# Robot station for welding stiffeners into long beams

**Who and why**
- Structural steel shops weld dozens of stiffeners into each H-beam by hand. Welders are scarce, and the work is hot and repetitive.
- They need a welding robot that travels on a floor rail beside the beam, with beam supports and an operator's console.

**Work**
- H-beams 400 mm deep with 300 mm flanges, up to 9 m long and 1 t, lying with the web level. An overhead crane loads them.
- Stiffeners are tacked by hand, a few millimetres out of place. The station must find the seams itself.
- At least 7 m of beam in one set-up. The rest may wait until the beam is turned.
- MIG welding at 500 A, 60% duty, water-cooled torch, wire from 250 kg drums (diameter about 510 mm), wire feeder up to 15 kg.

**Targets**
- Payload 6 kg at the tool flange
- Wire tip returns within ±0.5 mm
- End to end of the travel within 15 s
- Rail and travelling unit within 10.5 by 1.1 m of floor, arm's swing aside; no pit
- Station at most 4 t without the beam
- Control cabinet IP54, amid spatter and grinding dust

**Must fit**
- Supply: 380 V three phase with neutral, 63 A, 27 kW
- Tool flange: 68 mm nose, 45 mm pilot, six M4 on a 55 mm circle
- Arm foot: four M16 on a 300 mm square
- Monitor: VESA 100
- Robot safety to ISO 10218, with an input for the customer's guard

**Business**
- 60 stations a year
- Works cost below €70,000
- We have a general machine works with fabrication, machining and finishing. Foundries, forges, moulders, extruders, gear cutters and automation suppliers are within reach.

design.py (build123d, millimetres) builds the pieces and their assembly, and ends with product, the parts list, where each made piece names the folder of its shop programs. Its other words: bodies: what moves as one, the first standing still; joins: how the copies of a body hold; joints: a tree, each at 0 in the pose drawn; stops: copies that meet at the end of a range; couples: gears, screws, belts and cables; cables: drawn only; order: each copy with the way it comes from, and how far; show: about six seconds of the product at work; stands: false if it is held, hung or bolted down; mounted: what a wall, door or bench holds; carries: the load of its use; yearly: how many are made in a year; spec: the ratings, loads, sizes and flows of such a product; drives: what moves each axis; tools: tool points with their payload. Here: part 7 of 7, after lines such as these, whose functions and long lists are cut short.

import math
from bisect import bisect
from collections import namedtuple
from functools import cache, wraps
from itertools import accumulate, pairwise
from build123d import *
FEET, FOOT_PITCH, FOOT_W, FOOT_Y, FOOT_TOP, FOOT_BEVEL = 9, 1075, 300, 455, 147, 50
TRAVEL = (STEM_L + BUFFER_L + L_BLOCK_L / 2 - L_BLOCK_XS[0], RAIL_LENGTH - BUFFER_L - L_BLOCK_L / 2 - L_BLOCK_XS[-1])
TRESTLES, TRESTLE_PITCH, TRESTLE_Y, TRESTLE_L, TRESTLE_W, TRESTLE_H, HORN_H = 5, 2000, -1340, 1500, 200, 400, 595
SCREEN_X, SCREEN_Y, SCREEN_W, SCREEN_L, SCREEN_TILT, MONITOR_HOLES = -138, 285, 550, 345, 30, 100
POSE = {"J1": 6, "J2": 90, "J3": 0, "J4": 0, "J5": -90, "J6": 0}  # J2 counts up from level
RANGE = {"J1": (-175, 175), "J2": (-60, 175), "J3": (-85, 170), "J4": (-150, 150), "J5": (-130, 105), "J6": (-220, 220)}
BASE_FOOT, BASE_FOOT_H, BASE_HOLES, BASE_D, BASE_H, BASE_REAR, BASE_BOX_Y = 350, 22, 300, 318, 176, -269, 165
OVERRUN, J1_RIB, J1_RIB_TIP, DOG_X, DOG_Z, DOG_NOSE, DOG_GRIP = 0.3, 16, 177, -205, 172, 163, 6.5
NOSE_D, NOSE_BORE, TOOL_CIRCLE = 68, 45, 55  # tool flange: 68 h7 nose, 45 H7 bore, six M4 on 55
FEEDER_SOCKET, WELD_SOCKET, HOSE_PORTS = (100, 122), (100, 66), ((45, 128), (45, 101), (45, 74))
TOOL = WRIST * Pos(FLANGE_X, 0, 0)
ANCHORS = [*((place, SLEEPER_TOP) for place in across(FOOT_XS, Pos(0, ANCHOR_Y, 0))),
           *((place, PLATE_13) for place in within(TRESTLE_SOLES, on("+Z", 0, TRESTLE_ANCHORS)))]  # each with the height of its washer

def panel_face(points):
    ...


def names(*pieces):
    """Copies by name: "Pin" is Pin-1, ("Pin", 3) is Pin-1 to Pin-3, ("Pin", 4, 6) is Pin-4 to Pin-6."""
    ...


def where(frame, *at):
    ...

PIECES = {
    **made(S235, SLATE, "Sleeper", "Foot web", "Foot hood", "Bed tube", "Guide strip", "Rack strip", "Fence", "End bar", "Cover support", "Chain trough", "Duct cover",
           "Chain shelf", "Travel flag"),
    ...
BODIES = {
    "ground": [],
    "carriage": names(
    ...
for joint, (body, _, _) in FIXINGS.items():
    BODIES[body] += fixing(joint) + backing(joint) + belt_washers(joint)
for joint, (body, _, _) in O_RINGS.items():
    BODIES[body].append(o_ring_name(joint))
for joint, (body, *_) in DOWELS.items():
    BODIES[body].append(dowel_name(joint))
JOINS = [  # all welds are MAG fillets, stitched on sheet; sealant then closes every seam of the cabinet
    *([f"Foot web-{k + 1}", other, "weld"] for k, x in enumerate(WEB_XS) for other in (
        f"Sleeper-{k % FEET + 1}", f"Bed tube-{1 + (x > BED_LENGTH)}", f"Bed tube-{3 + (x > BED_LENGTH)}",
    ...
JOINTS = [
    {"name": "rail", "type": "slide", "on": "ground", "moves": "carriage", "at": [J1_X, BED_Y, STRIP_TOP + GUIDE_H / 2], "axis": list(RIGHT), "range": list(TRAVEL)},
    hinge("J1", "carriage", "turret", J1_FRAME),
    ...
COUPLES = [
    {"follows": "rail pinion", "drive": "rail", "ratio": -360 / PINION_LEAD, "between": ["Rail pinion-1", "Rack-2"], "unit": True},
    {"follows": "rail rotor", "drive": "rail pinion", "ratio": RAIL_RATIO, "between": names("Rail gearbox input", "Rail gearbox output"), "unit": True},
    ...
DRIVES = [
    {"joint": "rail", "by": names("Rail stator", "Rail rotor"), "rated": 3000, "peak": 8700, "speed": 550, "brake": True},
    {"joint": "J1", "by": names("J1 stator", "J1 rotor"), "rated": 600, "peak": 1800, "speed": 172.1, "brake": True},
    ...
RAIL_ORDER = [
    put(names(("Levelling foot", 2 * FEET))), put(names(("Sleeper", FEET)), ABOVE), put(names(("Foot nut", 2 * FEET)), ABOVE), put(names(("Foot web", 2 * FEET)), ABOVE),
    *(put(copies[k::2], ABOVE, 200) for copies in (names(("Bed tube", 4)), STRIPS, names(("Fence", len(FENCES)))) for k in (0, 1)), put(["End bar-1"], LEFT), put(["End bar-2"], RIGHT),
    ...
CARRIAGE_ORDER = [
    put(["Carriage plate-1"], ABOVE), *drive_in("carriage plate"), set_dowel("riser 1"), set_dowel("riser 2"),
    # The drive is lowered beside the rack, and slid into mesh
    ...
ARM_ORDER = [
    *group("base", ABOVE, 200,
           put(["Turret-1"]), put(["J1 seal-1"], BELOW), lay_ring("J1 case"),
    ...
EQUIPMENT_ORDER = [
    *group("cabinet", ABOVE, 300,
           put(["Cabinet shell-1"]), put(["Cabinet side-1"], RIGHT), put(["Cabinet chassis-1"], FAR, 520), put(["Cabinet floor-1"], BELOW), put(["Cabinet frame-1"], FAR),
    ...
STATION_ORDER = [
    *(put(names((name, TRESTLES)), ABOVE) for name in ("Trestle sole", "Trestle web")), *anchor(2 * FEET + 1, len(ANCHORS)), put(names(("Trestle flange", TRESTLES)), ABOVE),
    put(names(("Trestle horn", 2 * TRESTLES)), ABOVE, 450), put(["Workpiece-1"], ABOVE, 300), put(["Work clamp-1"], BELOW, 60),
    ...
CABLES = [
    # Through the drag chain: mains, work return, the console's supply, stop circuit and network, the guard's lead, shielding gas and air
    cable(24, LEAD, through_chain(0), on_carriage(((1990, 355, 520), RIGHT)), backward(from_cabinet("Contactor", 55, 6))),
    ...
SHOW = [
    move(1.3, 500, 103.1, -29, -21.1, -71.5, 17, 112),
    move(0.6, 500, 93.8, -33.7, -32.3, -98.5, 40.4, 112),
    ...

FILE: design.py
product = {
    "name": "Rail-mounted welding robot station",
    "yearly": 60,
    "pieces": PIECES,
    "bodies": BODIES,
    "joins": JOINS,
    "joints": JOINTS,
    "couples": COUPLES,
    "drives": DRIVES,
    "stops": [{"joint": "rail", "at": TRAVEL[0], "between": ["Striker-1", "Buffer-1"]}, {"joint": "rail", "at": TRAVEL[1], "between": ["Striker-2", "Buffer-4"]},
              *({"joint": axis, "at": RANGE[axis][end] - POSE[axis] + (OVERRUN if end else -OVERRUN), "between": pair} for end in (0, 1) for axis, pair in (
                  ("J1", ["Turret-1", "Stop dog-1"]), ("J2", [f"Stop pad-{end + 1}", "Turret-1"]), ("J3", ["Elbow-1", f"Stop pad-{end + 3}"]))),
              {"joint": "left door", "at": 0, "between": ["Left door-1", "Pedestal front-1"]}, {"joint": "right door", "at": 0, "between": ["Right door-1", "Pedestal front-1"]}],
    "tools": [{"on": "Tool flange-1", "at": where(TOOL), "payload_kg": 6}],
    "cables": CABLES,
    "order": [*RAIL_ORDER, *CARRIAGE_ORDER, *ARM_ORDER, *EQUIPMENT_ORDER, *STATION_ORDER],
    "show": SHOW,
    "stands": False,
    # The floor bears feet, soles and plinth, and the anchors are bonded into it
    "mounted": names(("Levelling foot", 2 * FEET), ("Trestle sole", TRESTLES), "Console plinth", ("Floor anchor", len(ANCHORS))),
    "carries": [{"on": ["Carriage plate-1"], "newtons": 9810}, {"on": ["Feeder bracket-1"], "newtons": 150}],
    "spec": {
        "grams": 3200000,  # an estimate for the station without its workpiece; the arm alone weighs 230 kg
        "volts": 380, "watts": 27000,
        "mates": [["Base-1", f"holes {BASE_HOLES}"], ["Tool flange-1", f"PCD {TOOL_CIRCLE}"], ["Screen hood-1", f"VESA {MONITOR_HOLES}"]],
        "flows": [{"of": fluid, "bar": bar, "in": where(port, 0, 0, 14), "out": where(port, 0, 0, -10), "bore": 4}
                  for (fluid, bar), port in zip((("water", 4), ("water", 4), ("argon", 3)), panel_face(HOSE_PORTS))],
    },
}
